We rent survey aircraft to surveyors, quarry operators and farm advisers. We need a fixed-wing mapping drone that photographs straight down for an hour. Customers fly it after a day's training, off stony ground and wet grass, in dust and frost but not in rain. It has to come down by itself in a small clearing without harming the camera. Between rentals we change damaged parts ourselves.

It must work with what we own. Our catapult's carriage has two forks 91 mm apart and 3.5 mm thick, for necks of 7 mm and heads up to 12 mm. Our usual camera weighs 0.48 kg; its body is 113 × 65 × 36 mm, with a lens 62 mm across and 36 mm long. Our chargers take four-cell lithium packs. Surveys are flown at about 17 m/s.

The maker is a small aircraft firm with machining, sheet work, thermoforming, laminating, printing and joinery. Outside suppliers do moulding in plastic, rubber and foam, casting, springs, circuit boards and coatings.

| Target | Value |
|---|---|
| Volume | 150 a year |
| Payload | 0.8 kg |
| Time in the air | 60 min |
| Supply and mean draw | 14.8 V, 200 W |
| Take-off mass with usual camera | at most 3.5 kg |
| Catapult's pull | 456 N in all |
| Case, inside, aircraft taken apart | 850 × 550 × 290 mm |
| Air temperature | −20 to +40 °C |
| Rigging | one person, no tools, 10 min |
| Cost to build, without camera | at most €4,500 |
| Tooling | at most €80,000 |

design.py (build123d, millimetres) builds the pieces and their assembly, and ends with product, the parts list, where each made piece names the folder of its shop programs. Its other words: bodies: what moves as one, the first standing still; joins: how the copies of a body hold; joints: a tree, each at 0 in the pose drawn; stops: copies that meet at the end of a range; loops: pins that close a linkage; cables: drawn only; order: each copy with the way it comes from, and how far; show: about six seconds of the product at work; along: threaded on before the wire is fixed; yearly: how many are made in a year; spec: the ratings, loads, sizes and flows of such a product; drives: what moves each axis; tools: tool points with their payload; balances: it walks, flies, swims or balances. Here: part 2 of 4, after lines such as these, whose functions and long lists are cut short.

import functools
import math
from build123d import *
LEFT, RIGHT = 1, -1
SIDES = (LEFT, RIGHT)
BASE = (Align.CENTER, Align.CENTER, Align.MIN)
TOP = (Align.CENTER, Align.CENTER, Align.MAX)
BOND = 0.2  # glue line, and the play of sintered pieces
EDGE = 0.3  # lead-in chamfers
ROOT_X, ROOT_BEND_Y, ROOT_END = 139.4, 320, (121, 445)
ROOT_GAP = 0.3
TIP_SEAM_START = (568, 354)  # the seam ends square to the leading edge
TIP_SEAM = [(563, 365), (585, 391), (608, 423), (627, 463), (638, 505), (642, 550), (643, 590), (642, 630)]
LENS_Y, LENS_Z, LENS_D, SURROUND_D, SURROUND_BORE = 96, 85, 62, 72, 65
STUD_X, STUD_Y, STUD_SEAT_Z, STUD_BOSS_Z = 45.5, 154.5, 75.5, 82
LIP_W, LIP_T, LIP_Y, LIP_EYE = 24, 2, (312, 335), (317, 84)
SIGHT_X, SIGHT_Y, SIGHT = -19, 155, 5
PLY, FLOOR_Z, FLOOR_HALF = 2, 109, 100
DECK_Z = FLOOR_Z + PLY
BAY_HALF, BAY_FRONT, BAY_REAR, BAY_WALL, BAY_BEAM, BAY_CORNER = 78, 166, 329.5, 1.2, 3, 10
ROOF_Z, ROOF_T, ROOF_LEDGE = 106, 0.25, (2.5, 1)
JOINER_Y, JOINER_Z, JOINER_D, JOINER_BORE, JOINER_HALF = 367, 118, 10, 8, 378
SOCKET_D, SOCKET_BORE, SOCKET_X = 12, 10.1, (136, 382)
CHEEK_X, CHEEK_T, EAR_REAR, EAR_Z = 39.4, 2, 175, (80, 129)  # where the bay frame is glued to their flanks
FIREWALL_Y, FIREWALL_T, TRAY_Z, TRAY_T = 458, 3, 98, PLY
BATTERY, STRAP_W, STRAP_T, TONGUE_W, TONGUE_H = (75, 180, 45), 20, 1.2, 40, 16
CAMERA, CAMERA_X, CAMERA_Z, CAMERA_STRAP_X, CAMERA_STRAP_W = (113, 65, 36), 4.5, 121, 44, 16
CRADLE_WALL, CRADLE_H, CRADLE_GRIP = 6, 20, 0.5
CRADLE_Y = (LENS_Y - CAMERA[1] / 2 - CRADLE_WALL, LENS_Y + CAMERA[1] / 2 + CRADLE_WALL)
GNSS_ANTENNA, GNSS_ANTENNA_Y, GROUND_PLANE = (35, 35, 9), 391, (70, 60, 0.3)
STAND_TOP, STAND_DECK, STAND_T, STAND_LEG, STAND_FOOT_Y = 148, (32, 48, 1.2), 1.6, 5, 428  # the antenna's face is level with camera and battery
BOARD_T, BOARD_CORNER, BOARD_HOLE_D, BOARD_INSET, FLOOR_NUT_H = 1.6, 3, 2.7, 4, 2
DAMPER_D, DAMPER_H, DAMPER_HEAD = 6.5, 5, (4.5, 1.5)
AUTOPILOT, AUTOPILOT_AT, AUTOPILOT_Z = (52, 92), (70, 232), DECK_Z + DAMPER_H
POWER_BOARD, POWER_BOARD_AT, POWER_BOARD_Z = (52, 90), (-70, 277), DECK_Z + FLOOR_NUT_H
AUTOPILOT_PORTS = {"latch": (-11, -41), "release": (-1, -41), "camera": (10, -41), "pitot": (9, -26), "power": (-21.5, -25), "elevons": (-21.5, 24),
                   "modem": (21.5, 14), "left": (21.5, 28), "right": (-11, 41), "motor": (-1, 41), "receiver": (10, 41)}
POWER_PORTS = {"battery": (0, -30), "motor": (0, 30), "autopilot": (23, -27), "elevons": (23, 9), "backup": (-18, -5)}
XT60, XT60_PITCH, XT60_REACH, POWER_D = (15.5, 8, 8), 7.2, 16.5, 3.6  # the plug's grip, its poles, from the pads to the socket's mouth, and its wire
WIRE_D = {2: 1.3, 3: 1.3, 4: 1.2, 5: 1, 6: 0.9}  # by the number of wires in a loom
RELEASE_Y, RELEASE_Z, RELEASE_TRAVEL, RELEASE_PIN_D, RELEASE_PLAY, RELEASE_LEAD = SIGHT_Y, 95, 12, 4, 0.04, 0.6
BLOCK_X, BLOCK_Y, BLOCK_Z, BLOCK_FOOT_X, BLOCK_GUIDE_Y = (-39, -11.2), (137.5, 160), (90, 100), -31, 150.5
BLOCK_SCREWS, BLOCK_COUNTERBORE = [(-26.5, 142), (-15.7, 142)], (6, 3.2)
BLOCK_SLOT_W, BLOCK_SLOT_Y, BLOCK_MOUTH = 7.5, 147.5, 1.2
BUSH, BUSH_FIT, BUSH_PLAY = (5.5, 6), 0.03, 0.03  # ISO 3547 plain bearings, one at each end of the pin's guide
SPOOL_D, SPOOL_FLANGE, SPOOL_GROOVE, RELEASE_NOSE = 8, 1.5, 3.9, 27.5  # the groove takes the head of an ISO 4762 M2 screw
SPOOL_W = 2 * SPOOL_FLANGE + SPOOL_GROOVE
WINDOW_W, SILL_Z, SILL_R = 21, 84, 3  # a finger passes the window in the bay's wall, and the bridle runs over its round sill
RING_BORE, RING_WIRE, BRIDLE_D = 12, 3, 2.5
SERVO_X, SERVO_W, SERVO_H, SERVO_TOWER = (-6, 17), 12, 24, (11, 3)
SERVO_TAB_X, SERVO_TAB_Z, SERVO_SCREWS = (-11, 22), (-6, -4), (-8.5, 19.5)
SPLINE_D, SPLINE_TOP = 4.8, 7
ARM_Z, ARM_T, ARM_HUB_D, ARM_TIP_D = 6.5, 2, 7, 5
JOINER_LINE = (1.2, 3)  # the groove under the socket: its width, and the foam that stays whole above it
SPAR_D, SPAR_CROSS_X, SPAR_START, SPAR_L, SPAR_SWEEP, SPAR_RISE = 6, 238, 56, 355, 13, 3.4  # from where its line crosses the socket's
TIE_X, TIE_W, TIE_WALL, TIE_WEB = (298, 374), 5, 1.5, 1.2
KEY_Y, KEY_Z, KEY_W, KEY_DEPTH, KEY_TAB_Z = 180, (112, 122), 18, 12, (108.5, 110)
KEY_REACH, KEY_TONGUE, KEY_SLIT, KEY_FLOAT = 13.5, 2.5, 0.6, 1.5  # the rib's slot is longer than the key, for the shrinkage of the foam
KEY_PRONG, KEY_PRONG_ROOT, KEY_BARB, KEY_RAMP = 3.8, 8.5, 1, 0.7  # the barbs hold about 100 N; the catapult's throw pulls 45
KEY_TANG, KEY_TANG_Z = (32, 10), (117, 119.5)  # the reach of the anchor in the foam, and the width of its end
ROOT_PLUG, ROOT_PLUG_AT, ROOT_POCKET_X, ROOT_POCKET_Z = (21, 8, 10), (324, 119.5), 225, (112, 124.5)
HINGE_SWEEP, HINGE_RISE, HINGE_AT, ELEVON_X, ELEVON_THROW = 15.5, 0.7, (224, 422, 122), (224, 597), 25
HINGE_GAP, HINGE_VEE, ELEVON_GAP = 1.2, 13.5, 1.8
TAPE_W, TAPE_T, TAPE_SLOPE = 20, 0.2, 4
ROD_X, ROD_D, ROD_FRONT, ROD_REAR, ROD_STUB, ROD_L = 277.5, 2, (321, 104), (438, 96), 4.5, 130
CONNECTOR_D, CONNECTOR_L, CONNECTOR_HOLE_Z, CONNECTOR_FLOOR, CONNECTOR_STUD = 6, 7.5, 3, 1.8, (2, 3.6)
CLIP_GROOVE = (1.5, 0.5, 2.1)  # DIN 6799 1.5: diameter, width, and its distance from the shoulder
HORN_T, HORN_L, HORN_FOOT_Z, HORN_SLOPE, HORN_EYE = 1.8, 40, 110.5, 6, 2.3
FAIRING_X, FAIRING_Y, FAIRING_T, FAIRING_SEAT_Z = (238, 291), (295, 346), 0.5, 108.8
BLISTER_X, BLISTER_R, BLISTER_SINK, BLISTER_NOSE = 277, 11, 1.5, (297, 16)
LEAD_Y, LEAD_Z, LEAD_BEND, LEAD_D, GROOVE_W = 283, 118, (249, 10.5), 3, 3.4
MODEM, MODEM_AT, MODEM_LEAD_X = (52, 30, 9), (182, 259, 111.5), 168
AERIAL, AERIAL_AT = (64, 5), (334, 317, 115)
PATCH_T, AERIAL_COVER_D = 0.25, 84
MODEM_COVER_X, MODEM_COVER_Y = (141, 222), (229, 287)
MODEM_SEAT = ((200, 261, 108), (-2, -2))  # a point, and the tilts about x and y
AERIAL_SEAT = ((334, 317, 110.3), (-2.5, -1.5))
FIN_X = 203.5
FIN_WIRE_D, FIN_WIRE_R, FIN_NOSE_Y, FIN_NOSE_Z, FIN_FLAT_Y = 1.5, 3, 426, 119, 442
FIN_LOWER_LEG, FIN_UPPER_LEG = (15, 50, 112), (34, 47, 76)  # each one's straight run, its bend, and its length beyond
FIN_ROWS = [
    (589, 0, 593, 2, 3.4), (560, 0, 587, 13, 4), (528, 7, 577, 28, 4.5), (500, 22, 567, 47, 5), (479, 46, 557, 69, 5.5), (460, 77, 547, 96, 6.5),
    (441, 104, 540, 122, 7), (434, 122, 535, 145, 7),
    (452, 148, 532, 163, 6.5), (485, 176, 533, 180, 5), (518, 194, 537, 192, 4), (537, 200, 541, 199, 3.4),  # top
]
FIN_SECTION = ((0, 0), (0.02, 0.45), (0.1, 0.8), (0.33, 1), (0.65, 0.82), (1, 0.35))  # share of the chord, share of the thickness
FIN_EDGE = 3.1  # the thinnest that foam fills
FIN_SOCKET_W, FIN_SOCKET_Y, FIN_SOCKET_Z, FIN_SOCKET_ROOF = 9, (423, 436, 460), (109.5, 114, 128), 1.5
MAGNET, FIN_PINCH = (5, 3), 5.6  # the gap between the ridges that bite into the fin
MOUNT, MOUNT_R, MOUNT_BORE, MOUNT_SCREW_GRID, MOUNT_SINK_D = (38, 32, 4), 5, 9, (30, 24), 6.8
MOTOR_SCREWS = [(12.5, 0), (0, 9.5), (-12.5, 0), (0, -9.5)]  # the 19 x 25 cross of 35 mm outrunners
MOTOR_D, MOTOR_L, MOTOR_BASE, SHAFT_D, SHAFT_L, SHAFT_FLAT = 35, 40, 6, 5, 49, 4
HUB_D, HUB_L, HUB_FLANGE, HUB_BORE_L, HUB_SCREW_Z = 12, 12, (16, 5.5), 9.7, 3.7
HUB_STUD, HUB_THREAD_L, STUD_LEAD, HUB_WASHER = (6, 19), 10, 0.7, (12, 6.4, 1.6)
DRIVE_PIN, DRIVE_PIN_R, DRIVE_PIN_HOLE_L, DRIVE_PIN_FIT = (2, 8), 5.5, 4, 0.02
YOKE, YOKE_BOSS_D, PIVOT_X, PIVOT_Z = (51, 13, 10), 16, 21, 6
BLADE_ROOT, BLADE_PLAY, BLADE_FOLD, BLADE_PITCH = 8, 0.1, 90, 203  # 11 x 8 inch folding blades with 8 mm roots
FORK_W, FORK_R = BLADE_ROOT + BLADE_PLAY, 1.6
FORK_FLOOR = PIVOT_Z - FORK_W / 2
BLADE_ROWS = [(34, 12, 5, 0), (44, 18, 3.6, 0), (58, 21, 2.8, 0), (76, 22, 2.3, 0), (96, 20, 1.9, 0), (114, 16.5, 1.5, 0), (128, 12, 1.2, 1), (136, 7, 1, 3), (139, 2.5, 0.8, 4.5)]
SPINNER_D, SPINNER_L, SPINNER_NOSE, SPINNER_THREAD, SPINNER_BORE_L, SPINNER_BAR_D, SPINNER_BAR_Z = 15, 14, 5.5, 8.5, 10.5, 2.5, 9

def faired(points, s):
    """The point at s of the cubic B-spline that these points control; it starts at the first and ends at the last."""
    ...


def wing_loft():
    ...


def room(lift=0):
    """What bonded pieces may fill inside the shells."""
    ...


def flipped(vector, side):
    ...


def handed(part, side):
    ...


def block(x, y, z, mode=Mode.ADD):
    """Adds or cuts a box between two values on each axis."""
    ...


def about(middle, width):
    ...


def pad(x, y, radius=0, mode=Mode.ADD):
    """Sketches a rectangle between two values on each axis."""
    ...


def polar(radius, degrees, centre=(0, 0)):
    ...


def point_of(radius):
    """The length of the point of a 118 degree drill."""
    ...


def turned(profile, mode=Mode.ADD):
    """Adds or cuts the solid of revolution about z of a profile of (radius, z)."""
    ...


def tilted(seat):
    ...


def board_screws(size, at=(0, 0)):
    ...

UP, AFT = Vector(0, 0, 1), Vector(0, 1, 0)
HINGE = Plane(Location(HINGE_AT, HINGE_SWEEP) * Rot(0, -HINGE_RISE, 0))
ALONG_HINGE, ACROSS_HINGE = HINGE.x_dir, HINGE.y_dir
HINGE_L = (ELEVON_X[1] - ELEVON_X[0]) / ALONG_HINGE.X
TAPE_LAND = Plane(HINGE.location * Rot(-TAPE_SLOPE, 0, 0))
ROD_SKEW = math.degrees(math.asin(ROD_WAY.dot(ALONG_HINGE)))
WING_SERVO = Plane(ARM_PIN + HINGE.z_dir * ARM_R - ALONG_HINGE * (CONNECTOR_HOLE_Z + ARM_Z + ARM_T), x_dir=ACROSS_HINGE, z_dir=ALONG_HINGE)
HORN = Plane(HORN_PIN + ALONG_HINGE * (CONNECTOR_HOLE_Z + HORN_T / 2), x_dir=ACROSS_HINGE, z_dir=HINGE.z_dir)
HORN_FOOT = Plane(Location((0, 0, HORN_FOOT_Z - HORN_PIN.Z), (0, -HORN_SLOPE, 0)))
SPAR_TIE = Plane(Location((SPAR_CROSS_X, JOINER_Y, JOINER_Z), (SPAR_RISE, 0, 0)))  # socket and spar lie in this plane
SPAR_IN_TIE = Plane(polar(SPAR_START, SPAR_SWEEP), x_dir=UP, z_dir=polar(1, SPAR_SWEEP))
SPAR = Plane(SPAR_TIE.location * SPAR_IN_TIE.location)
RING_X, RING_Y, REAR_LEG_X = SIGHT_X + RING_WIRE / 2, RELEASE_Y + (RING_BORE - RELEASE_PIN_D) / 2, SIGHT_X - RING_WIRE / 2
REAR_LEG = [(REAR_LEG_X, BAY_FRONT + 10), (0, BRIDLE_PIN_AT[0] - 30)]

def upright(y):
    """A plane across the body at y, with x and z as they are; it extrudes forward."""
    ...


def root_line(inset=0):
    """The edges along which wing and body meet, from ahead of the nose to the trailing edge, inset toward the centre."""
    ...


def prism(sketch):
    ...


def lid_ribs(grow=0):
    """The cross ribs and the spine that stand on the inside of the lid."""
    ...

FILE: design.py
def make_antenna_stand():
    """Stands on the joiner sleeve and the controller tray, and lifts the survey antenna clear of camera and battery."""
    (width, length, deck_t), eye, tray_top = STAND_DECK, (JOINER_Y, JOINER_Z), TRAY_Z + TRAY_T
    front, rear = about(GNSS_ANTENNA_Y, length)
    with BuildPart() as stand:
        with BuildSketch(*(Plane.YZ.offset(x) for x in about(0, width - STAND_T))):
            Polygon((JOINER_Y - 3, JOINER_Z), (JOINER_Y + 5, JOINER_Z), (front + STAND_LEG, STAND_TOP), (front, STAND_TOP), align=None)
            Polygon((STAND_FOOT_Y, tray_top), (STAND_FOOT_Y + 2 * STAND_LEG, tray_top), (rear, STAND_TOP), (rear - STAND_LEG, STAND_TOP), align=None)
            pad((front, rear), (STAND_TOP - STAND_LEG, STAND_TOP))
            with Locations(eye):
                Circle(SOCKET_D / 2 + BOND / 2, mode=Mode.SUBTRACT)
        extrude(amount=STAND_T / 2, both=True)
        with BuildSketch(Plane.XY.offset(STAND_TOP)):
            pad(about(0, width), (front, rear))
            pad(about(0, width - 2 * STAND_LEG), (front + STAND_LEG, rear - STAND_LEG), 3, Mode.SUBTRACT)
        extrude(amount=-deck_t)
        for y in (front, rear - STAND_T):
            block(about(0, width), (y, y + STAND_T), (STAND_TOP - STAND_LEG, STAND_TOP))
    return stand.part


def make_ground_plane():
    with BuildPart() as plane:
        with BuildSketch():
            RectangleRounded(*GROUND_PLANE[:2], GROUND_PLANE[1] / 3)
        extrude(amount=GROUND_PLANE[2])
    return plane.part


def cradle_plans():
    """Outline and camera pocket of the cradle."""
    camera_x, camera_y = about(CAMERA_X, CAMERA[0]), about(LENS_Y, CAMERA[1])
    grown = lambda span: (span[0] - CRADLE_WALL, span[1] + CRADLE_WALL)
    with BuildSketch() as outline:
        pad(grown(camera_x), grown(camera_y), 8 + CRADLE_WALL)
    with BuildSketch() as pocket:
        pad(camera_x, camera_y, 8)
        offset(amount=-CRADLE_GRIP)
    return outline.sketch, pocket.sketch


def make_camera_cradle():
    """Closed-cell foam that seats the camera snugly."""
    outline, pocket = cradle_plans()
    with BuildPart() as cradle:
        extrude(outline, CRADLE_H)
        extrude(pocket.moved(Pos(0, 0, CAMERA_Z - DECK_Z)), CRADLE_H, mode=Mode.SUBTRACT)
        with Locations((0, LENS_Y)):
            Cylinder(LENS_D / 2 + 0.5, CRADLE_H, align=BASE, mode=Mode.SUBTRACT)
    return cradle.part


def make_board(size):
    with BuildPart() as board:
        with BuildSketch():
            RectangleRounded(*size, BOARD_CORNER)
            with Locations(*board_screws(size)):
                Circle(BOARD_HOLE_D / 2, mode=Mode.SUBTRACT)
        extrude(amount=BOARD_T)
    return board.part


def make_autopilot():
    return make_board(AUTOPILOT)


def make_power_board():
    return make_board(POWER_BOARD)


# ---------------------------------------------------------------- parachute release
def release_block_plan():
    """The foot, the pin's guide, and the slot with its flared mouth, which takes the bridle's ring and eye."""
    (x0, x1), (y0, y1), (left, right) = BLOCK_X, BLOCK_Y, about(SIGHT_X, BLOCK_SLOT_W)
    with BuildSketch() as plan:
        Polygon((BLOCK_FOOT_X, y0), (x1, y0), (x1, y1), (x0, y1), (x0, BLOCK_GUIDE_Y), (BLOCK_FOOT_X, BLOCK_GUIDE_Y), align=None)
        fillet([v for v in plan.vertices() if (v.X, v.Y) == (BLOCK_FOOT_X, BLOCK_GUIDE_Y)], 3.5)
        with Locations((SIGHT_X, y1)):
            SlotOverall(2 * (y1 - BLOCK_SLOT_Y), BLOCK_SLOT_W, rotation=90, mode=Mode.SUBTRACT)
        chamfer([v for v in plan.vertices() if v.Y > y1 - 0.1 and left - 0.1 < v.X < right + 0.1], BLOCK_MOUTH)
    return plan.sketch


def make_release_block():
    with BuildPart() as release:
        extrude(release_block_plan().moved(Pos(0, 0, BLOCK_Z[0])), BLOCK_Z[1] - BLOCK_Z[0], dir=UP)
        with Locations(*((*at, BLOCK_Z[1]) for at in BLOCK_SCREWS)):
            CounterBoreHole(1.7, BLOCK_COUNTERBORE[0] / 2, BLOCK_COUNTERBORE[1])
        with Locations(Plane((BLOCK_X[0], RELEASE_Y, RELEASE_Z), z_dir=(-1, 0, 0))):
            CounterSinkHole(BUSH[0] / 2, BUSH[0] / 2 + EDGE, depth=SIGHT_X - BLOCK_X[0], counter_sink_angle=90)
            Hole(RELEASE_PIN_D / 2 + 0.05)
    return release.part


def make_release_pin():
    """Polished and greased. The head of the servo's crank screw runs in the groove of its spool; z = 0 is the face that meets the block."""
    r, spool = (RELEASE_PIN_D - RELEASE_PLAY) / 2, SPOOL_D / 2
    groove = (-SPOOL_FLANGE - SPOOL_GROOVE, -SPOOL_FLANGE)
    with BuildPart() as pin:
        turned([(0, -SPOOL_W), (spool, -SPOOL_W), (spool, groove[0]), (RELEASE_PIN_D / 2, groove[0]), (RELEASE_PIN_D / 2, groove[1]), (spool, groove[1]), (spool, 0),
                (r, 0), (r, RELEASE_NOSE - RELEASE_LEAD), (r - RELEASE_LEAD, RELEASE_NOSE), (0, RELEASE_NOSE)])
    return pin.part


# ================================================================ wings
@functools.cache
def panel_plan(tip):
    """From above: the wing from its root to the seam of the tip, or the tip beyond that seam."""
    front, arc = root_line(-ROOT_GAP)
    with BuildSketch() as plan:
        with BuildLine():
            Spline(*TIP_SEAM)
            if tip:
                Polyline(TIP_SEAM[-1], (720, TIP_SEAM[-1][1]), (720, TIP_SEAM_START[1]), TIP_SEAM_START, TIP_SEAM[0])
            else:
                Polyline(TIP_SEAM[0], TIP_SEAM_START, (TIP_SEAM_START[0], front[1]), front, arc[0])
                ThreePointArc(*arc)
                Polyline(arc[-1], (arc[-1][0], TIP_SEAM[-1][1]), TIP_SEAM[-1])
        make_face()
    return plan.sketch


@functools.cache
def wing_blank():
    return wing_loft() & prism(panel_plan(False))


@functools.cache
def tip_blank():
    return wing_loft() & prism(panel_plan(True))


def make_wing_tip(side):
    with BuildPart() as tip:
        add(tip_blank())
        with Locations(SPAR):
            Cylinder(SPAR_D / 2 + BOND / 2, SPAR_L + 1, align=BASE, mode=Mode.SUBTRACT)  # the end of the spar is its dowel
    return handed(tip.part, side)


def hinge_groove(way, behind):
    """One flank of the V groove under the hinge, the wing's (way -1) or the elevon's (1), and what lies as far as behind."""
    flank = lambda z: (way * (HINGE_GAP / 2 - z * math.tan(math.radians(HINGE_VEE))), z)
    with BuildPart() as groove:
        with BuildSketch(Plane(HINGE_AT, x_dir=ACROSS_HINGE, z_dir=ALONG_HINGE).offset(-20)):
            Polygon(*[flank(1), flank(-25), (behind, -25), (behind, 1)][::-way], align=None)
        extrude(amount=HINGE_L + 60)
        block((ELEVON_X[0] - ELEVON_GAP / 2, ELEVON_X[1] + ELEVON_GAP / 2), (0, 700), (0, 200), Mode.INTERSECT)
    return groove.part


def tape_land(behind):
    """The flat on which the hinge tape lies."""
    with BuildPart() as land:
        with BuildSketch(TAPE_LAND):
            pad((-20, HINGE_L + 40), (-TAPE_W / 2 - 0.5, behind))
        extrude(amount=16, dir=UP)
        block((ELEVON_X[0] - ELEVON_GAP / 2, ELEVON_X[1] + ELEVON_GAP / 2), (0, 700), (0, 200), Mode.INTERSECT)
    return land.part


def modem_cover_plan(grow=0):
    """The cover over the modem, with the tongue that runs over the antenna's lead."""
    (x0, x1), (y0, y1) = MODEM_COVER_X, MODEM_COVER_Y
    at = MODEM_SEAT[0]
    with BuildSketch() as plan:
        with BuildLine():
            Polyline((236, 270 + grow), (236 + grow, 277 + grow), (x1 + grow, 277 + grow), (x1 + grow, y1 + grow), (x0 - 5 * grow, y1 + grow), (x0 - 5 * grow, y0 - grow), (x1 + grow, y0 - grow), (x1 + grow, 257 - grow), (236, 259 - grow))
            ThreePointArc((236, 259 - grow), (275, 265 - grow), (310, 283 - grow))
            Line((310, 283 - grow), (304, 290 + grow))
            ThreePointArc((304, 290 + grow), (272, 275 + grow), (236, 270 + grow))
        make_face()
        with Locations(AERIAL_SEAT[0][:2]):
            Circle(AERIAL_COVER_D / 2 + 0.6 - 3 * grow, mode=Mode.SUBTRACT)
    return plan.sketch.moved(Pos(-at[0], -at[1], 0))


def coax_corners():
    return [(MODEM_AT[0] + MODEM[0] / 2, 264), (262, 265), (296, 280), (315, 297)]


@functools.cache
def wing_pockets(side):
    """What is cut into a wing from below, and what from above."""
    low = 90
    with BuildPart() as below:
        add(hinge_groove(-1, 80))
        # servo, its arm and the pushrod
        with BuildSketch(Plane(WING_SERVO.origin, x_dir=ALONG_HINGE, z_dir=HINGE.z_dir).offset(SERVO_W / 2)):
            pad((-SERVO_H - 2 * BOND, 4), (SERVO_X[0] - BOND, SERVO_X[1] + BOND))
            pad((SERVO_TAB_Z[0] - 0.5, SERVO_TAB_Z[1] + 0.5), (SERVO_TAB_X[0] - 0.5, SERVO_TAB_X[1] + 0.5))
        extrude(amount=40, dir=-UP)
        with BuildSketch(Plane.XY.offset(low)):
            pad((BLISTER_X - 12, BLISTER_X + 11), (BLISTER_NOSE[0] + 3, FAIRING_Y[1] - 4), 4)
        extrude(amount=WING_SERVO.origin.Z + ARM_HUB_D / 2 + 1 - low)
        with BuildSketch(Plane.YZ.offset(ROD_X - 6)):
            Polygon((FAIRING_Y[1] - 8, low), (JOINER_Y - 3, low), (JOINER_Y - 3, FAIRING_SEAT_Z - 1), (FAIRING_Y[1] - 8, FAIRING_SEAT_Z + 3), align=None)
        extrude(amount=10)
        block(about(sum(FAIRING_X) / 2, FAIRING_X[1] - FAIRING_X[0] + 1), about(sum(FAIRING_Y) / 2, FAIRING_Y[1] - FAIRING_Y[0] + 1), (low, FAIRING_SEAT_Z))
        # groove of the servo's lead
        bend_x, bend_r = LEAD_BEND
        with BuildSketch(Plane.XY.offset(low)):
            with BuildLine():
                FilletPolyline((ROOT_X - 5, LEAD_Y), (bend_x, LEAD_Y), (bend_x, WING_SERVO.origin.Y - 5), radius=bend_r)
            trace(line_width=GROOVE_W)
        extrude(amount=LEAD_Z + GROOVE_W / 2 + 0.5 - low, dir=UP)
        block((ROOT_X - 10, SOCKET_X[1]), about(JOINER_Y, JOINER_LINE[0]), (low, JOINER_Z - SOCKET_D / 2 - JOINER_LINE[1]))
        block(about(FIN_X, FIN_SOCKET_W + BOND), (FIN_SOCKET_Y[1] - BOND / 2, 490), (low, FIN_SOCKET_Z[1]))
        if side == LEFT:
            with BuildSketch(Plane.XY.offset(low)):
                pad(about(MODEM_AT[0], MODEM[0] + 2), about(MODEM_AT[1], MODEM[1] + 2), 3)
                pad(about(MODEM_LEAD_X, GROOVE_W), (MODEM_AT[1], LEAD_Y))
            extrude(amount=MODEM_AT[2] + MODEM[2] - low)
            with BuildSketch(Plane.XY.offset(low)):
                with BuildLine():
                    FilletPolyline(*coax_corners(), radius=40)
                trace(line_width=GROOVE_W)
                with Locations(AERIAL_AT[:2]):
                    Circle(AERIAL[0] / 2 + 1)
            extrude(amount=AERIAL_AT[2] + AERIAL[1] - low, dir=UP)
            extrude(tilted(MODEM_SEAT) * modem_cover_plan(0.5), 10, dir=-UP)
            with BuildSketch(tilted(AERIAL_SEAT)) as disc:
                Circle(AERIAL_COVER_D / 2 + 0.5)
            extrude(disc.sketch, 10, dir=-UP)
    with BuildPart() as above:
        add(tape_land(81))
        block(about(FIN_X, FIN_SOCKET_W + BOND), (FIN_SOCKET_Y[0] - 0.5, 490), (FIN_SOCKET_Z[1], 140))
    return below.part, above.part


def socket_place():
    return Plane((SOCKET_X[0], JOINER_Y, JOINER_Z), z_dir=(1, 0, 0))


def key_tang(grow=0):
    """The anchor of the root key in the foam; x = 0 is the wing's root. With grow, the slot that it is pushed into."""
    reach, end_w = KEY_TANG[0] + grow, KEY_TANG[1] + 2 * grow
    with BuildPart() as tang:
        with BuildSketch(Plane.XY.offset(KEY_TANG_Z[0] - grow)):
            Polygon((KEY_DEPTH, -KEY_W / 2 - grow), (reach, -end_w / 2), (reach, end_w / 2), (KEY_DEPTH, KEY_W / 2 + grow), align=None)
        extrude(amount=KEY_TANG_Z[1] - KEY_TANG_Z[0] + 2 * grow, dir=UP)
    return tang.part


@functools.cache
def root_pockets(run_out=10):
    """What is cut into a wing from its root: the pocket of its plug and slack leads, and that of the key."""
    with BuildPart() as pockets:
        with BuildSketch(Plane.YZ.offset(ROOT_X - run_out)):
            pad((LEAD_Y - GROOVE_W, ROOT_PLUG_AT[0] + ROOT_PLUG[0] / 2 + 2), ROOT_POCKET_Z, 1.5)
        extrude(amount=ROOT_POCKET_X - ROOT_X + run_out)
        block((ROOT_X - run_out, ROOT_X + ROOT_GAP + KEY_DEPTH + BOND / 2), about(KEY_Y, KEY_W + BOND), (KEY_TAB_Z[0] - 8, KEY_Z[1] + BOND / 2))
        add(Pos(ROOT_X + ROOT_GAP, KEY_Y) * key_tang(BOND / 2))
    return pockets.part


def make_spar_tie():
    """Two ribs with closed eyes, on a web. They take the spar's bending into the joiner socket, so that the foam does not."""
    spar_y = lambda x: x * math.tan(math.radians(SPAR_SWEEP))
    inner, outer = (x - SPAR_CROSS_X for x in TIE_X)
    with BuildPart() as tie:
        for x in (inner, outer):
            with BuildSketch(Plane.YZ.offset(x)):
                Circle(SOCKET_D / 2 + TIE_WALL)
                with Locations((spar_y(x), 0)):
                    Circle(SPAR_D / 2 + TIE_WALL + 0.5)
                pad((0, spar_y(x)), about(0, SPAR_D + 1))
            extrude(amount=TIE_W / 2, both=True)
        with BuildSketch():
            Polygon((inner, SOCKET_D / 2 + 0.5), (outer, SOCKET_D / 2 + 0.5), (outer, spar_y(outer) - SPAR_D / 2 - 0.5), (inner, spar_y(inner) - SPAR_D / 2 - 0.5), align=None)
        extrude(amount=TIE_WEB / 2, both=True)
        for place, d in ((Plane.YZ, SOCKET_D), (SPAR_IN_TIE.offset(-SPAR_D), SPAR_D)):
            with Locations(place):
                Cylinder(d / 2 + BOND / 2, 2 * outer, align=BASE, mode=Mode.SUBTRACT)
    return tie.part


@functools.cache
def wing_skeleton():
    """Socket, tie and spar, glued together, as they lie in the wing's mould."""
    with BuildPart() as skeleton:
        add(SPAR_TIE * make_spar_tie())
        with Locations(socket_place()):
            Cylinder(SOCKET_D / 2 + BOND / 2, SOCKET_X[1] - SOCKET_X[0], align=BASE)
        with Locations(SPAR):
            Cylinder(SPAR_D / 2 + BOND / 2, SPAR_L, align=BASE)
    return skeleton.part


def make_wing(side):
    """Solid expanded polypropylene, moulded round its skeleton."""
    with BuildPart() as wing:
        add(wing_blank())
        for pockets in (*wing_pockets(side), root_pockets(), wing_skeleton()):
            add(pockets, mode=Mode.SUBTRACT)
    return handed(wing.part, side)


def horn_root(grow=0):
    """The foot and the tongue of the horn, which lie in the elevon."""
    start = 5.5
    with BuildPart() as root:
        with BuildSketch(HORN_FOOT):
            with Locations(((start + HORN_L) / 2, 0)):
                Ellipse((HORN_L - start) / 2 + grow, 5.5 + grow)
        extrude(amount=1.2 + 40 * grow, dir=-UP)
        with BuildSketch(HORN_FOOT):
            pad((start + 3 - grow, start + 21 + grow), about(0, HORN_T + 2 * grow))  # tongue
        extrude(amount=7 + grow, dir=UP)
    return root.part


@functools.cache
def elevon_blank():
    """The part of the wing's loft behind the hinge, before the V groove and the land of the tape are cut."""
    with BuildPart() as blank:
        with BuildSketch(Plane(Location((*HINGE_AT[:2], 0), HINGE_SWEEP))):
            pad((-40, HINGE_L + 60), (HINGE_GAP / 2, 90))
        extrude(amount=200)
        block((ELEVON_X[0] + ELEVON_GAP / 2, ELEVON_X[1] - ELEVON_GAP / 2), (0, 700), (0, 200), Mode.INTERSECT)
        add(wing_loft(), mode=Mode.INTERSECT)
    return blank.part


def elevon_pockets():
    """What is cut into an elevon from below, and what from above."""
    return hinge_groove(1, -5) + HORN * horn_root(BOND / 2), tape_land(TAPE_W / 2 + 0.5)


def make_elevon(side):
    with BuildPart() as elevon:
        add(elevon_blank())
        for pockets in elevon_pockets():
            add(pockets, mode=Mode.SUBTRACT)
    return handed(elevon.part, side)


def make_elevon_horn():
    """The origin is the middle of its eye; x runs aft."""
    eye_r, foot = 3.5, lambda x: tuple(HORN_FOOT.from_local_coords((x, 0, -0.6)))[::2]
    with BuildPart() as horn:
        add(horn_root())
        with BuildSketch(Plane.XZ):
            with BuildLine():
                Polyline(foot(HORN_L - 4), foot(6.5), polar(eye_r, 145))
                ThreePointArc(polar(eye_r, 145), (0, -eye_r), polar(eye_r, -10))
                Spline(polar(eye_r, -10), (8, 7), (18, 11.5), foot(HORN_L - 4))
            make_face()
            Circle(HORN_EYE / 2, mode=Mode.SUBTRACT)
        extrude(amount=HORN_T / 2, both=True)
    return horn.part


def make_hinge_tape():
    with BuildPart() as tape:
        with BuildSketch():
            pad((5, HINGE_L - 5), about(0, TAPE_W))
        extrude(amount=TAPE_T)
    return tape.part


def make_pushrod():
    with BuildPart() as rod:
        Cylinder(ROD_D / 2, ROD_L, align=BASE)
    return rod.part


def make_rod_connector():
    """A swivel barrel whose M3 set screw grips the pushrod; z = 0 is its shoulder. The cross hole leans by the sweep of the hinge."""
    r, stud, (groove_d, groove_w, groove_at) = CONNECTOR_D / 2, CONNECTOR_STUD[0] / 2, CLIP_GROOVE
    with BuildPart() as connector:
        turned([(0, -CONNECTOR_STUD[1]), (stud, -CONNECTOR_STUD[1]), (stud, -groove_at - groove_w), (groove_d / 2, -groove_at - groove_w), (groove_d / 2, -groove_at), (stud, -groove_at),
                (stud, 0), (r, 0), (r, CONNECTOR_L), (1.5, CONNECTOR_L), (1.5, CONNECTOR_HOLE_Z), (1.25, CONNECTOR_HOLE_Z), (1.25, CONNECTOR_FLOOR), (0, CONNECTOR_FLOOR - point_of(1.25))])
        with Locations(Location((0, 0, CONNECTOR_HOLE_Z), (0, 90 - ROD_SKEW, 0))):
            Cylinder(ROD_D / 2 + 0.05, 2 * CONNECTOR_D, mode=Mode.SUBTRACT)
    return connector.part


def blister(radius, end):
    """The streamlined bulge over the servo's arm, round a line along y."""
    nose_y, nose_l = BLISTER_NOSE
    with BuildPart() as bulge:
        with BuildSketch() as half:
            with Locations((0, nose_y + nose_l)):
                Ellipse(radius, nose_l + radius - BLISTER_R)
            pad((0, radius), (0, nose_y + nose_l), mode=Mode.INTERSECT)
            pad((0, radius), (nose_y + nose_l, end))
        revolve(half.sketch, Axis.Y)
    return bulge.part.moved(Location((BLISTER_X, 0, FAIRING_SEAT_Z + BLISTER_SINK), (0, -90, 0)))


def make_servo_fairing(side):
    with BuildPart() as fairing:
        block(FAIRING_X, FAIRING_Y, (FAIRING_SEAT_Z - FAIRING_T, FAIRING_SEAT_Z))
        add(blister(BLISTER_R + FAIRING_T, FAIRING_Y[1]))
        split(bisect_by=Plane.XY.offset(FAIRING_SEAT_Z), keep=Keep.BOTTOM)
        add(blister(BLISTER_R, FAIRING_Y[1] + 1), mode=Mode.SUBTRACT)
    return handed(fairing.part, side)


def make_modem_cover():
    with BuildPart() as cover:
        extrude(modem_cover_plan(), PATCH_T, dir=UP)
    return cover.part


def make_antenna_cover():
    with BuildPart() as cover:
        Cylinder(AERIAL_COVER_D / 2, PATCH_T, align=BASE)
    return cover.part


def make_root_key():
    """Two tongues set the wing's incidence. Between them two ramped barbs catch behind the root rib, and let go in a hard landing or when pinched.
    It is glued into the wing while it is clicked into a rib; x = 0 is the wing's root."""
    (bottom, top), tip, fork_w = KEY_Z, -ROOT_GAP - KEY_REACH, KEY_W - 2 * (KEY_TONGUE + KEY_SLIT)
    half = (top - bottom) / 2
    with BuildPart() as key:
        block((KEY_PRONG_ROOT, KEY_DEPTH), about(0, KEY_W), (KEY_TAB_Z[0], top))
        block((0, KEY_DEPTH), about(0, KEY_W), KEY_TAB_Z)
        add(key_tang())
        # tongues, with the shoulders that meet the rib
        with BuildSketch(*(upright(y) for y in about(0, KEY_W - KEY_TONGUE))):
            Polygon((KEY_PRONG_ROOT, KEY_TAB_Z[0]), (KEY_PRONG_ROOT, top), (tip + 3, top), (tip, top - 1.5), (tip, bottom + 1.5), (tip + 3, bottom), (-ROOT_GAP, bottom), (-ROOT_GAP, KEY_TAB_Z[1] + 0.5), (0, KEY_TAB_Z[1]), (0, KEY_TAB_Z[0]), align=None)
        extrude(amount=KEY_TONGUE / 2, both=True)
        with BuildSketch(upright(0)):
            barb = [(KEY_PRONG_ROOT, half), (tip, half), (tip - KEY_RAMP, half + KEY_BARB), (tip - 1.3, half + KEY_BARB), (tip - 5.5, half - 0.6), (tip - 5.5, half - KEY_PRONG), (KEY_PRONG_ROOT, half - KEY_PRONG)]
            for way in (1, -1):
                Polygon(*[(x, bottom + half + way * z) for x, z in barb][::way], align=None)
        extrude(amount=fork_w / 2, both=True)
    return key.part


# ================================================================ fins
def fin_loft(grow=0):
    sections = []
    for k in range(2 * len(FIN_ROWS) - 1):
        y0, z0, y1, z1, thickness = faired(FIN_ROWS, k / 2)
        front, chord = Vector(0, y0, z0), Vector(0, y1 - y0, z1 - z0)
        half = lambda t, f: max(f * thickness, FIN_EDGE * (t > 0.5)) / 2 + f * grow
        flank = lambda side: [front + chord * t + chord.normalized() * (grow * (2 * t - 1)) + Vector(side * half(t, f), 0, 0) for t, f in FIN_SECTION]
        points = flank(RIGHT)[:0:-1] + flank(LEFT)
        places = [math.copysign(math.sqrt(t), side) for side in (RIGHT, LEFT) for t, _ in FIN_SECTION[::side]]
        sections.append(Wire([Edge.make_spline(points, parameters=sorted(set(places))), Edge.make_line(points[-1], points[0])]))
    return Solid.make_loft(sections)


def fin_wire_start():
    """The end of the lower leg, and the way in which the wire runs from there."""
    run, bend, length = FIN_LOWER_LEG
    knee = polar(FIN_WIRE_R, 90 - bend, (FIN_NOSE_Y + FIN_WIRE_D / 2 + FIN_WIRE_R + run, FIN_NOSE_Z - 2 * FIN_WIRE_R))
    return Plane((0, *polar(length, -bend, knee)), x_dir=(0, *polar(1, 270 - bend)), z_dir=(0, *polar(1, 180 - bend)))


def fin_wire_bends():
    """From the end of the lower leg: each straight length, and the bend that follows it."""
    (lower_run, lower_bend, lower_l), (upper_run, upper_bend, upper_l) = FIN_LOWER_LEG, FIN_UPPER_LEG
    return (lower_l, lower_bend), (lower_run, -180), (upper_run, upper_bend), (upper_l, 0)


@functools.cache
def make_fin_spar():
    """Spring wire."""
    start = fin_wire_start()
    at, way = Vector(start.origin.Y, start.origin.Z), Vector(start.z_dir.Y, start.z_dir.Z)
    with BuildLine() as path:
        for length, bend in fin_wire_bends():
            last = Line(at, at + way * length)
            if bend:
                last = JernArc(last @ 1, way, FIN_WIRE_R, bend)
            at, way = last @ 1, last % 1
    with BuildPart() as spar:
        with BuildSketch(start):
            Circle(FIN_WIRE_D / 2)
        sweep(path=Plane.YZ * path.wire())
    return spar.part


def fin_blank():
    """The fin, with the slit that takes the roof of its socket, and the flat from which the spar stands out."""
    (front, _, rear), (_, step, top) = FIN_SOCKET_Y, FIN_SOCKET_Z
    with BuildPart() as blank:
        add(fin_loft())
        block(about(0, FIN_SOCKET_W), (front, rear + 0.5), about(top - FIN_SOCKET_ROOF / 2, FIN_SOCKET_ROOF + 3 * BOND), Mode.SUBTRACT)
        block(about(0, FIN_SOCKET_W), (front, FIN_FLAT_Y), (step - 2, top), Mode.SUBTRACT)
    return blank.part


def make_fin():
    """Foam, moulded round its wire spar; x = 0 is its middle plane."""
    with BuildPart() as fin:
        add(fin_blank())
        add(make_fin_spar(), mode=Mode.SUBTRACT)
    return fin.part


def make_fin_socket():
    """Its cheeks pinch the fin, its slot takes the nose of the spar, and the magnet draws that home. The roof stops the spar of a fin that is upside down."""
    (front, mouth, rear), (bottom, step, top) = FIN_SOCKET_Y, FIN_SOCKET_Z
    ceiling, slot = top - FIN_SOCKET_ROOF, (FIN_WIRE_D + 1.5 * BOND, 2 * FIN_WIRE_R + FIN_WIRE_D + 2 * BOND)
    with BuildPart() as socket:
        with BuildSketch(Plane.YZ):
            Polygon((front, step), (mouth, step), (mouth, bottom), (mouth + 12, bottom + 0.5), (rear, step - 1.5), (rear, top), (mouth, top), (front, top - 4), align=None)
        extrude(amount=FIN_SOCKET_W / 2, both=True)
        add(fin_loft(BOND), mode=Mode.SUBTRACT)
        block(about(0, FIN_SOCKET_W), (mouth, rear), (ceiling, top))
        with BuildSketch(Plane.XY.offset(step)):
            Polygon((FIN_SOCKET_W / 2, rear - 6), (FIN_SOCKET_W / 2, rear), (FIN_SOCKET_W / 2 - 0.8, rear), (FIN_PINCH / 2, rear - 3), (FIN_SOCKET_W / 2 - 0.8, rear - 6), align=None)
            mirror(about=Plane.YZ)
        extrude(amount=ceiling - step, dir=UP)
        block(about(0, slot[0]), (FIN_NOSE_Y, rear), about(FIN_NOSE_Z, slot[1]), Mode.SUBTRACT)
        with Locations(Plane((0, front, FIN_NOSE_Z), z_dir=-AFT)):
            Hole(MAGNET[0] / 2 + BOND / 4, MAGNET[1])
    return socket.part


# ================================================================ propeller drive: z runs aft along the shaft
def make_motor_mount():
    with BuildPart() as mount:
        with BuildSketch():
            RectangleRounded(*MOUNT[:2], MOUNT_R)
            Circle(MOUNT_BORE / 2, mode=Mode.SUBTRACT)
            with GridLocations(*MOUNT_SCREW_GRID, 2, 2):
                Circle(1.5, mode=Mode.SUBTRACT)
        extrude(amount=MOUNT[2])
        with Locations(Plane.XY.reverse()), Locations(*MOTOR_SCREWS):
            CounterSinkHole(1.7, MOUNT_SINK_D / 2, counter_sink_angle=90)
    return mount.part

def make_propeller_hub():
    """Two set screws bear on the flats of the motor's shaft; the stud has a left-hand M6 thread, which the drag of the propeller tightens."""
    r, bore, (flange_d, flange_t), (stud_d, stud_l) = HUB_D / 2, SHAFT_D / 2, HUB_FLANGE, HUB_STUD
    with BuildPart() as hub:
        turned([(bore + EDGE, 0), (r - EDGE, 0), (r, EDGE), (r, HUB_L - flange_t), (flange_d / 2, HUB_L - flange_t), (flange_d / 2, HUB_L), (stud_d / 2, HUB_L),
                (stud_d / 2, HUB_L + stud_l - STUD_LEAD), (stud_d / 2 - STUD_LEAD, HUB_L + stud_l), (0, HUB_L + stud_l), (0, HUB_BORE_L + point_of(bore)), (bore, HUB_BORE_L), (bore, EDGE)])
        with Locations(Location((0, 0, HUB_SCREW_Z), (90, 0, 0))):
            Cylinder(1.5, 2 * HUB_D, mode=Mode.SUBTRACT)
        with Locations((DRIVE_PIN_R, 0, HUB_L)):
            Cylinder((DRIVE_PIN[0] - DRIVE_PIN_FIT) / 2, DRIVE_PIN_HOLE_L, align=TOP, mode=Mode.SUBTRACT)
    return hub.part


def yoke_plan():
    with BuildSketch() as plan:
        RectangleRounded(*YOKE[:2], 1)
        Circle(YOKE_BOSS_D / 2)
        fillet([v for v in plan.vertices() if abs(v.X) < YOKE_BOSS_D / 2], 5)
    return plan.sketch


def yoke_forks():
    with BuildSketch() as forks:
        for side in SIDES:
            pad((side * (PIVOT_X - FORK_W / 2), side * (YOKE[0] / 2 + FORK_W)), about(0, FORK_W), FORK_R)
    return forks.sketch


def make_yoke():
    """Each blade opens against the floor of its fork, and folds against the fork's inner wall."""
    with BuildPart() as yoke:
        extrude(yoke_plan(), YOKE[2])
        extrude(yoke_forks().moved(Pos(0, 0, FORK_FLOOR)), YOKE[2], mode=Mode.SUBTRACT)
        Hole(HUB_STUD[0] / 2 + 0.05)
        with Locations((DRIVE_PIN_R, 0, 0)):
            Hole(DRIVE_PIN[0] / 2 + 0.05)
        with Locations(*(Location((side * PIVOT_X, 0, PIVOT_Z), (90, 0, 0)) for side in SIDES)):
            Cylinder(1.5 + 0.05, 2 * YOKE[1], mode=Mode.SUBTRACT)
    return yoke.part


def make_spinner_nut():
    """Tapped M6 left-hand; tightened by a bar through its cross hole."""
    bore, core = HUB_STUD[0] / 2, HUB_STUD[0] / 2 - 0.5
    with BuildPart() as nut:
        Cylinder(SPINNER_D / 2, SPINNER_L, align=BASE)
        fillet(nut.edges().sort_by(Axis.Z)[-1], SPINNER_NOSE)
        chamfer(nut.edges().sort_by(Axis.Z)[0], EDGE)
        turned([(0, 0), (bore + EDGE, 0), (bore, EDGE), (bore, SPINNER_THREAD), (core, SPINNER_THREAD), (core, SPINNER_BORE_L), (0, SPINNER_BORE_L + point_of(core))], Mode.SUBTRACT)
        with Locations(Location((0, 0, SPINNER_BAR_Z), (90, 0, 0))):
            Cylinder(SPINNER_BAR_D / 2, 2 * SPINNER_D, mode=Mode.SUBTRACT)
    return nut.part


def make_blade():
    """The origin is its pivot, which runs along y; the blade points along x and its leading edge toward -y."""
    half, ease = BLADE_ROOT / 2, 1.2
    shape = ((1, -0.1), (0.6, -0.2), (0.25, -0.28), (0.04, -0.2), (0, 0), (0.04, 0.34), (0.28, 0.72), (0.65, 0.5), (1, 0.1))
    sections = []
    for radius, chord, thickness, sweep_back in BLADE_ROWS:
        pitch = math.degrees(math.atan(BLADE_PITCH / (2 * math.pi * radius)))
        frame = Plane((radius - PIVOT_X, 0, 0), x_dir=(0, *polar(1, pitch)), z_dir=(-1, 0, 0))
        points = [frame.from_local_coords(((t - 0.45) * chord + sweep_back, f * thickness)) for t, f in shape]
        sections.append(Wire([Edge.make_spline(points, parameters=list(range(len(shape)))), Edge.make_line(points[-1], points[0])]))
    shank = BLADE_ROWS[0][0] - PIVOT_X
    with BuildPart() as blade:
        with BuildSketch(Plane.XZ):
            Circle(half)
            Polygon((0, -half), (half + 2, -half), (shank + 3, -2.4), (shank + 3, 2.4), (half + 2, half), (0, half), align=None)
        extrude(amount=half, both=True)
        chamfer([e for face in blade.faces().filter_by(Axis.Y) for e in face.edges()], ease)
        add(Solid.make_loft(sections))
        with Locations(Rot(90, 0, 0)):
            Cylinder(1.55, 2 * BLADE_ROOT, mode=Mode.SUBTRACT)
    return blade.part


def make_motor_stator():
    """Base, bearing tube with its two 5 x 11 x 5 bearings, and twelve wound teeth."""
    stack = (MOTOR_BASE + 5, MOTOR_BASE + 25)
    with BuildPart() as stator:
        turned([(4.2, 0), (MOTOR_D / 2 - 1, 0), (MOTOR_D / 2, 1), (MOTOR_D / 2, MOTOR_BASE), (7, MOTOR_BASE), (7, MOTOR_L - 6), (SHAFT_D / 2 + 0.02, MOTOR_L - 6), (SHAFT_D / 2 + 0.02, MOTOR_L - 11),
                (4.5, MOTOR_L - 11), (4.5, 7), (SHAFT_D / 2 + 0.02, 7), (SHAFT_D / 2 + 0.02, 2), (4.2, 2)])
        with BuildSketch(Plane.XY.offset(stack[0])):
            Circle(14)
            Circle(6, mode=Mode.SUBTRACT)
            with PolarLocations(13, 12, 15):
                Rectangle(4, 1.2, mode=Mode.SUBTRACT)
        extrude(amount=stack[1] - stack[0])
        with BuildSketch(Plane.XY.offset(stack[0] - 2.5)), PolarLocations(10, 12):
            RectangleRounded(5, 3.6, 1)
        extrude(amount=stack[1] - stack[0] + 5)
        with Locations(*MOTOR_SCREWS):
            Cylinder(1.5, MOTOR_BASE, align=BASE, mode=Mode.SUBTRACT)
    return stator.part


def make_motor_rotor():
    """Can with fourteen magnets, vented bell, shaft and collar."""
    can, r = MOTOR_BASE + 1, MOTOR_D / 2
    with BuildPart() as rotor:
        turned([(0, -1), (3.8, -1), (3.8, 1.9), (SHAFT_D / 2, 1.9), (SHAFT_D / 2, MOTOR_L - 5.9), (3.5, MOTOR_L - 5.9), (3.5, MOTOR_L - 4), (r - 1.3, MOTOR_L - 4), (r - 1.3, can), (r, can),
                (r, MOTOR_L - 3), (r - 2, MOTOR_L - 1), (5, MOTOR_L - 1), (5, MOTOR_L), (SHAFT_D / 2 - 0.01, MOTOR_L), (SHAFT_D / 2 - 0.01, SHAFT_L), (0, SHAFT_L)])
        with BuildSketch(Plane.XY.offset(MOTOR_BASE + 5)), PolarLocations(15.5, 14):
            Rectangle(2.4, 5)
        extrude(amount=20)
        with Locations((0, 0, MOTOR_L - 2)), PolarLocations(10.5, 6):
            Cylinder(3.2, 6, mode=Mode.SUBTRACT)
        for side in SIDES:
            block(about(0, SHAFT_D), (side * SHAFT_FLAT / 2, side * SHAFT_D), (MOTOR_L + 1, SHAFT_L), Mode.SUBTRACT)
    return rotor.part


def make_servo_case():
    with BuildPart() as case:
        with BuildSketch():
            pad(SERVO_X, about(0, SERVO_W), 1)
        extrude(amount=-SERVO_H)
        Cylinder(SERVO_TOWER[0] / 2, SERVO_TOWER[1], align=BASE)
        with BuildSketch(Plane.XY.offset(SERVO_TAB_Z[0])):
            pad(SERVO_TAB_X, about(0, SERVO_W - 1), 1)
            with Locations(*((x, 0) for x in SERVO_SCREWS)):
                Circle(1.15, mode=Mode.SUBTRACT)
        extrude(amount=SERVO_TAB_Z[1] - SERVO_TAB_Z[0])
        with Locations((0, 0, -5)):
            Cylinder(SPLINE_D / 2 + 0.02, 10, align=BASE, mode=Mode.SUBTRACT)
            Cylinder(4.5, 2, align=BASE, mode=Mode.SUBTRACT)
    return case.part


def spline_teeth():
    Polygon(*(polar(SPLINE_D / 2 - 0.3 * (k % 2), 15 * k) for k in range(24)), align=None)


def make_servo_output():
    """The last gear, and the splined shaft, which is tapped M2."""
    with BuildPart() as output:
        with Locations((0, 0, -4.97)):
            Cylinder(4.4, 1.94, align=BASE)
            Cylinder(SPLINE_D / 2, 4.97 + SERVO_TOWER[1], align=BASE)
        with BuildSketch(Plane.XY.offset(SERVO_TOWER[1])):
            spline_teeth()
        extrude(amount=SPLINE_TOP - SERVO_TOWER[1])
        with Locations((0, 0, SPLINE_TOP)):
            Cylinder(1, 5, align=TOP, mode=Mode.SUBTRACT)
    return output.part


def make_servo_arm(holes):
    reach = holes[-1]
    with BuildPart() as arm:
        with BuildSketch(Plane.XY.offset(ARM_Z)):
            Circle(ARM_HUB_D / 2)
            with Locations((reach, 0)):
                Circle(ARM_TIP_D / 2)
            lean = math.degrees(math.acos((ARM_HUB_D - ARM_TIP_D) / 2 / reach))
            Polygon(polar(ARM_HUB_D / 2, -lean), polar(ARM_TIP_D / 2, -lean, (reach, 0)), polar(ARM_TIP_D / 2, lean, (reach, 0)), polar(ARM_HUB_D / 2, lean), align=None)
            for r in holes:
                with Locations((r, 0)):
                    Circle(1.03, mode=Mode.SUBTRACT)
        extrude(amount=ARM_T)
        with Locations((0, 0, SERVO_TOWER[1] + 0.4)):
            Cylinder(ARM_HUB_D / 2, ARM_Z - SERVO_TOWER[1], align=BASE)
        with BuildSketch():
            spline_teeth()
        extrude(amount=SPLINE_TOP, mode=Mode.SUBTRACT)
        Hole(1.1)
    return arm.part


def make_unit(size, radius=2):
    """A closed case that stands on z = 0."""
    with BuildPart() as unit:
        with BuildSketch():
            RectangleRounded(*size[:2], radius)
        extrude(amount=size[2])
        chamfer(unit.faces().sort_by(Axis.Z)[-1].edges(), min(radius / 2, 1))
    return unit.part


def make_camera():
    """Lens down; the origin is the middle of the lens's front ring."""
    barrel, r = CAMERA_Z - LENS_Z, LENS_D / 2
    with BuildPart() as camera:
        turned([(0, 3.5), (6, 3.8), (11, 4.8), (11, 3), (15, 3), (17, 1.5), (20, 1.5), (20, 2.3), (22, 2.3), (22, 0.6), (24.5, 0.6), (24.5, 1.6), (26, 1.6), (26, 0), (28.5, 0), (28.5, 1.2), (r - 1, 1.2), (r, 2.2),
                (r, 14), (r - 0.8, 14), (r - 0.8, 16), (r, 16), (r, 26), (r - 0.8, 26), (r - 0.8, 28), (r, 28), (r, barrel), (0, barrel)])
        with Locations((CAMERA_X, 0, barrel)):
            add(make_unit(CAMERA, 8))
        with Locations((CAMERA_X - 8, -4, barrel + CAMERA[2])):
            Box(66, 46, 0.6, align=TOP, mode=Mode.SUBTRACT)
    return camera.part


def make_battery_strap():
    with BuildPart() as strap:
        with BuildSketch(Plane.XZ):
            pad(about(0, BATTERY[0] + 2 * STRAP_T), (FLOOR_Z - STRAP_T, DECK_Z + BATTERY[2] + STRAP_T), STRAP_T)
            pad(about(0, BATTERY[0]), (FLOOR_Z, DECK_Z + BATTERY[2]), mode=Mode.SUBTRACT)
        extrude(amount=STRAP_W / 2, both=True)
    return strap.part


def make_camera_strap():
    """Round camera, cradle and floor: the aircraft hangs and lands on its back."""
    (front, rear), top = about(LENS_Y, CAMERA[1]), CAMERA_Z + CAMERA[2]
    with BuildSketch(Plane.YZ) as inside:
        Polygon((CRADLE_Y[0], FLOOR_Z), (CRADLE_Y[1], FLOOR_Z), (CRADLE_Y[1], DECK_Z + CRADLE_H), (rear, top), (front, top), (CRADLE_Y[0], DECK_Z + CRADLE_H), align=None)
    with BuildPart() as strap:
        extrude(offset(inside.sketch, STRAP_T, mode=Mode.PRIVATE), CAMERA_STRAP_W / 2, both=True)
        extrude(inside.sketch, CAMERA_STRAP_W / 2, both=True, mode=Mode.SUBTRACT)
    return strap.part


def make_parachute():
    """The canopy and its lines, as packed between lid and roof."""
    with BuildPart() as pack:
        with BuildSketch():
            pad((-BAY_HALF, BAY_HALF), (BAY_FRONT, BAY_REAR), BAY_CORNER + 2)
            pad(about(0, LIP_W + 8), (LIP_Y[0] - 10, BAY_REAR + 10), 6, Mode.SUBTRACT)
            for side in SIDES:
                pad(about(side * CHEEK_X, 3 * CHEEK_T), (STUD_Y, EAR_REAR + 2), 2, Mode.SUBTRACT)
            pad(about(SIGHT_X, WINDOW_W), (STUD_Y, RING_Y + RING_BORE), 4, Mode.SUBTRACT)
        extrude(amount=ROOF_Z - ROOF_LEDGE[1] - BOND)
        add(lid_ribs(1), mode=Mode.SUBTRACT)
        with BuildSketch(Plane.XY.offset(RELEASE_Z - BRIDLE_D)):
            with BuildLine():
                FilletPolyline((REAR_LEG_X, BAY_FRONT - 1), *REAR_LEG, (0, BAY_REAR), radius=20)
            trace(line_width=2 * BRIDLE_D)
        extrude(amount=FLOOR_Z, dir=UP, mode=Mode.SUBTRACT)
        add(room(0.3), mode=Mode.INTERSECT)
    return pack.part


def make_plug(size, wire_d=LEAD_D, wires=1):
    """The grip of a plug, which stands on z = 0; two cut corners key it."""
    with BuildPart() as plug:
        Box(*size, align=BASE)
        chamfer(plug.edges().filter_by(Axis.Z).group_by(Axis.X)[-1], size[1] / 4)
        with GridLocations(XT60_PITCH, 0, wires, 1):
            Hole(wire_d / 2)
    return plug.part


def make_root_connector():
    """Either half of an MPX connector; z = 0 is the face that mates, and two looms enter from behind."""
    with BuildPart() as connector:
        with BuildSketch():
            RectangleRounded(*ROOT_PLUG[:2], 1)
        extrude(amount=ROOT_PLUG[2])
        with BuildSketch(Plane.XY.offset(ROOT_PLUG[2])):
            SlotOverall(2 * LEAD_D + 1, LEAD_D + BOND, rotation=90)
        extrude(amount=-ROOT_PLUG[2] / 2, mode=Mode.SUBTRACT)
    return connector.part


def make_damper():
    """A hollow silicone ball, whose two necks snap into floor and board; z = 0 is its lower shoulder."""
    r, neck, (head_d, head_h) = DAMPER_D / 2, BOARD_HOLE_D / 2, DAMPER_HEAD
    end = lambda shoulder, way, grip: [(DAMPER_D / 2 - 0.7, shoulder), (neck, shoulder), (neck, shoulder + way * grip), (head_d / 2, shoulder + way * grip), (neck, shoulder + way * (grip + head_h)), (0.6, shoulder + way * (grip + head_h))]
    with BuildPart() as damper:
        turned([*end(0, -1, PLY)[::-1], (r, 0.3 * DAMPER_H), (r, 0.7 * DAMPER_H), *end(DAMPER_H, 1, BOARD_T), (0.6, DAMPER_H - 0.5), (r - 1, 0.65 * DAMPER_H), (r - 1, 0.35 * DAMPER_H), (0.6, 0.5)])
    return damper.part


def make_ring():
    with BuildPart() as ring:
        Torus((RING_BORE + RING_WIRE) / 2, RING_WIRE / 2)
    return ring.part


def make_plugged_tube():
    with BuildPart() as socket:
        Cylinder(SOCKET_D / 2, SOCKET_X[1] - SOCKET_X[0], align=BASE)
        Cylinder(SOCKET_BORE / 2, JOINER_HALF + 0.2 - SOCKET_X[0], align=BASE, mode=Mode.SUBTRACT)
    return socket.part


def make_disc(d, height):
    with BuildPart() as disc:
        Cylinder(d / 2, height, align=BASE)
        chamfer(disc.edges().filter_by(GeomType.CIRCLE), min(0.2, d / 10))
    return disc.part


# ---------------------------------------------------------------- standard parts
def make_screw(d, length, head_d, head_h, key=0, dome=0):
    """Socket or cross recess; z = 0 is the face that bears on the work."""
    with BuildPart() as screw:
        Cylinder(head_d / 2, head_h, align=BASE)
        if dome:
            fillet(screw.edges().sort_by(Axis.Z)[-1], dome)
        Cylinder(d / 2, length, align=TOP)
        with BuildSketch(Plane.XY.offset(head_h)):
            if key:
                RegularPolygon(key / 2, 6, major_radius=False)
            else:
                Rectangle(head_d / 2, d / 4)
                Rectangle(d / 4, head_d / 2)
        extrude(amount=-0.6 * head_h, mode=Mode.SUBTRACT)
    return screw.part


def make_countersunk_screw(length):
    with BuildPart() as screw:
        turned([(0, -length), (1.5, -length), (1.5, -1.86), (3.36, 0), (0, 0)])
        with BuildSketch():
            RegularPolygon(1, 6, major_radius=False)
        extrude(amount=-1.2, mode=Mode.SUBTRACT)
    return screw.part


def make_set_screw(length):
    with BuildPart() as screw:
        turned([(0, -length), (1.15, -length), (1.5, 0.35 - length), (1.5, 0), (0, 0)])
        with BuildSketch():
            RegularPolygon(0.75, 6, major_radius=False)
        extrude(amount=-1.2, mode=Mode.SUBTRACT)
    return screw.part


def make_nut(d, flats, hexagon_h, height):
    """What stands above the hexagon is the collar of a lock nut."""
    with BuildPart() as nut:
        with BuildSketch():
            RegularPolygon(flats / 2, 6, major_radius=False)
        extrude(amount=hexagon_h)
        Cylinder(flats / 2 - 0.2, height, align=BASE)
        Hole(d / 2)
    return nut.part


def make_insert():
    with BuildPart() as insert:
        Cylinder(2, 4, align=TOP)
        Hole(1.5)
    return insert.part


def make_e_clip():
    with BuildPart() as clip:
        with BuildSketch():
            Circle(2)
            Circle(CLIP_GROOVE[0] / 2, mode=Mode.SUBTRACT)
            pad((0, 2), about(0, 1.3), mode=Mode.SUBTRACT)
        extrude(amount=0.4)
    return clip.part


# ================================================================ wiring
def rounded_run(corners, d):
    """Points and directions along straight runs between these corners, which are rounded with a radius of 3.5 diameters."""
    corners = [Vector(c) for c in corners]
    ways = [(b - a).normalized() for a, b in zip(corners, corners[1:])]
    stops = [(corners[0], ways[0])]
    for corner, into, out in zip(corners[1:], ways, ways[1:]):
        reach = max(3.5 * d * math.tan(math.radians(into.get_angle(out)) / 2), 2)
        stops += [(corner - into * reach, into), (corner + out * reach, out)]
    stops.append((corners[-1], ways[-1]))
    return [stop for stop, before in zip(stops, [None, *stops]) if before is None or (stop[0] - before[0]).dot(stop[1]) > 1]


def cable(d, finish, stops, first_on="airframe"):
    return {"d": d, "finish": finish, "through": [["airframe" if k else first_on, [round(v, 2) for v in at], [round(v, 3) for v in way]] for k, (at, way) in enumerate(stops)]}


def lead(d, finish, corners):
    return cable(d, finish, rounded_run(corners, d))


def loom(colours, corners, wire_d=None):
    """Wires of these colours, laid side by side in one round bundle."""
    d, stops = wire_d or WIRE_D[len(colours)], rounded_run(corners, LEAD_D)
    frames = [Plane(stops[0][0], z_dir=stops[0][1])]
    for at, way in stops[1:]:
        before = frames[-1]
        across = before.x_dir - (before.z_dir + way) * (before.x_dir.dot(way) / (1 + before.z_dir.dot(way)))
        frames.append(Plane(at, x_dir=across, z_dir=way))
    for k, colour in enumerate(colours):
        place = polar((LEAD_D - d) / 2, 360 * k / len(colours))
        yield cable(d, f"{colour} rubber", [(frame.from_local_coords(place), frame.z_dir) for frame in frames])


PULSE, SERIAL, SUPPLY = ("brown", "red", "orange"), ("black", "red", "yellow", "green"), ("black", "black", "red", "red", "yellow", "white")
SHUTTER, THROTTLE, TIMED_SERIAL, ELEVON_SUPPLY = ("black", "white", "blue"), ("black", "white"), (*SERIAL, "blue"), SUPPLY[:4]
AUTOPILOT_TOP, POWER_BOARD_TOP = AUTOPILOT_Z + BOARD_T, POWER_BOARD_Z + BOARD_T
PIN_Z, POWER_PIN_Z, HARNESS_Z = AUTOPILOT_TOP + 4, POWER_BOARD_TOP + 4, AUTOPILOT_TOP + 20.5
SERVO_LOOM_Z, MODEM_LOOM_Z = about(ROOT_PLUG_AT[1], LEAD_D + BOND)[::-1]


def on_autopilot(port, z):
    return AUTOPILOT_AT[0] + AUTOPILOT_PORTS[port][0], AUTOPILOT_AT[1] + AUTOPILOT_PORTS[port][1], z


def into_autopilot(port, z=HARNESS_Z):
    """The last two corners of a lead that drops from height z into its socket."""
    return on_autopilot(port, z), on_autopilot(port, PIN_Z)


def on_power_board(port, across=0, along=0, z=POWER_PIN_Z):
    return POWER_BOARD_AT[0] + POWER_PORTS[port][0] + across, POWER_BOARD_AT[1] + POWER_PORTS[port][1] + along, z


def wing_slack(start, z, side=LEFT):
    """A lead in the wing's root pocket: a loop gives the 100 mm for plugging it in, and a wing that lets go pulls its plug straight out."""
    plug_y, far_x = ROOT_PLUG_AT[0], ROOT_POCKET_X - LEAD_D
    loop = [(start[-1][0], plug_y - 7 * LEAD_D, z), (far_x, plug_y - 7 * LEAD_D, z), (far_x, plug_y, z), (ROOT_X + ROOT_PLUG[2] / 2, plug_y, z)]
    return [flipped(corner, side) for corner in (*start, *loop)]


def from_wing_servo(side):
    bend_x = LEAD_BEND[0]
    return wing_slack([(bend_x, 306.8, LEAD_Z), (bend_x, LEAD_Y, LEAD_Z), (ROOT_POCKET_X - 6, LEAD_Y, LEAD_Z), (ROOT_X + 16, LEAD_Y - 1, SERVO_LOOM_Z)], SERVO_LOOM_Z, side)


def from_root_socket(z, side=LEFT):
    return [flipped((ROOT_X - x, ROOT_PLUG_AT[0], z), side) for x in (ROOT_PLUG[2] / 2, ROOT_PLUG[2] + 12)]
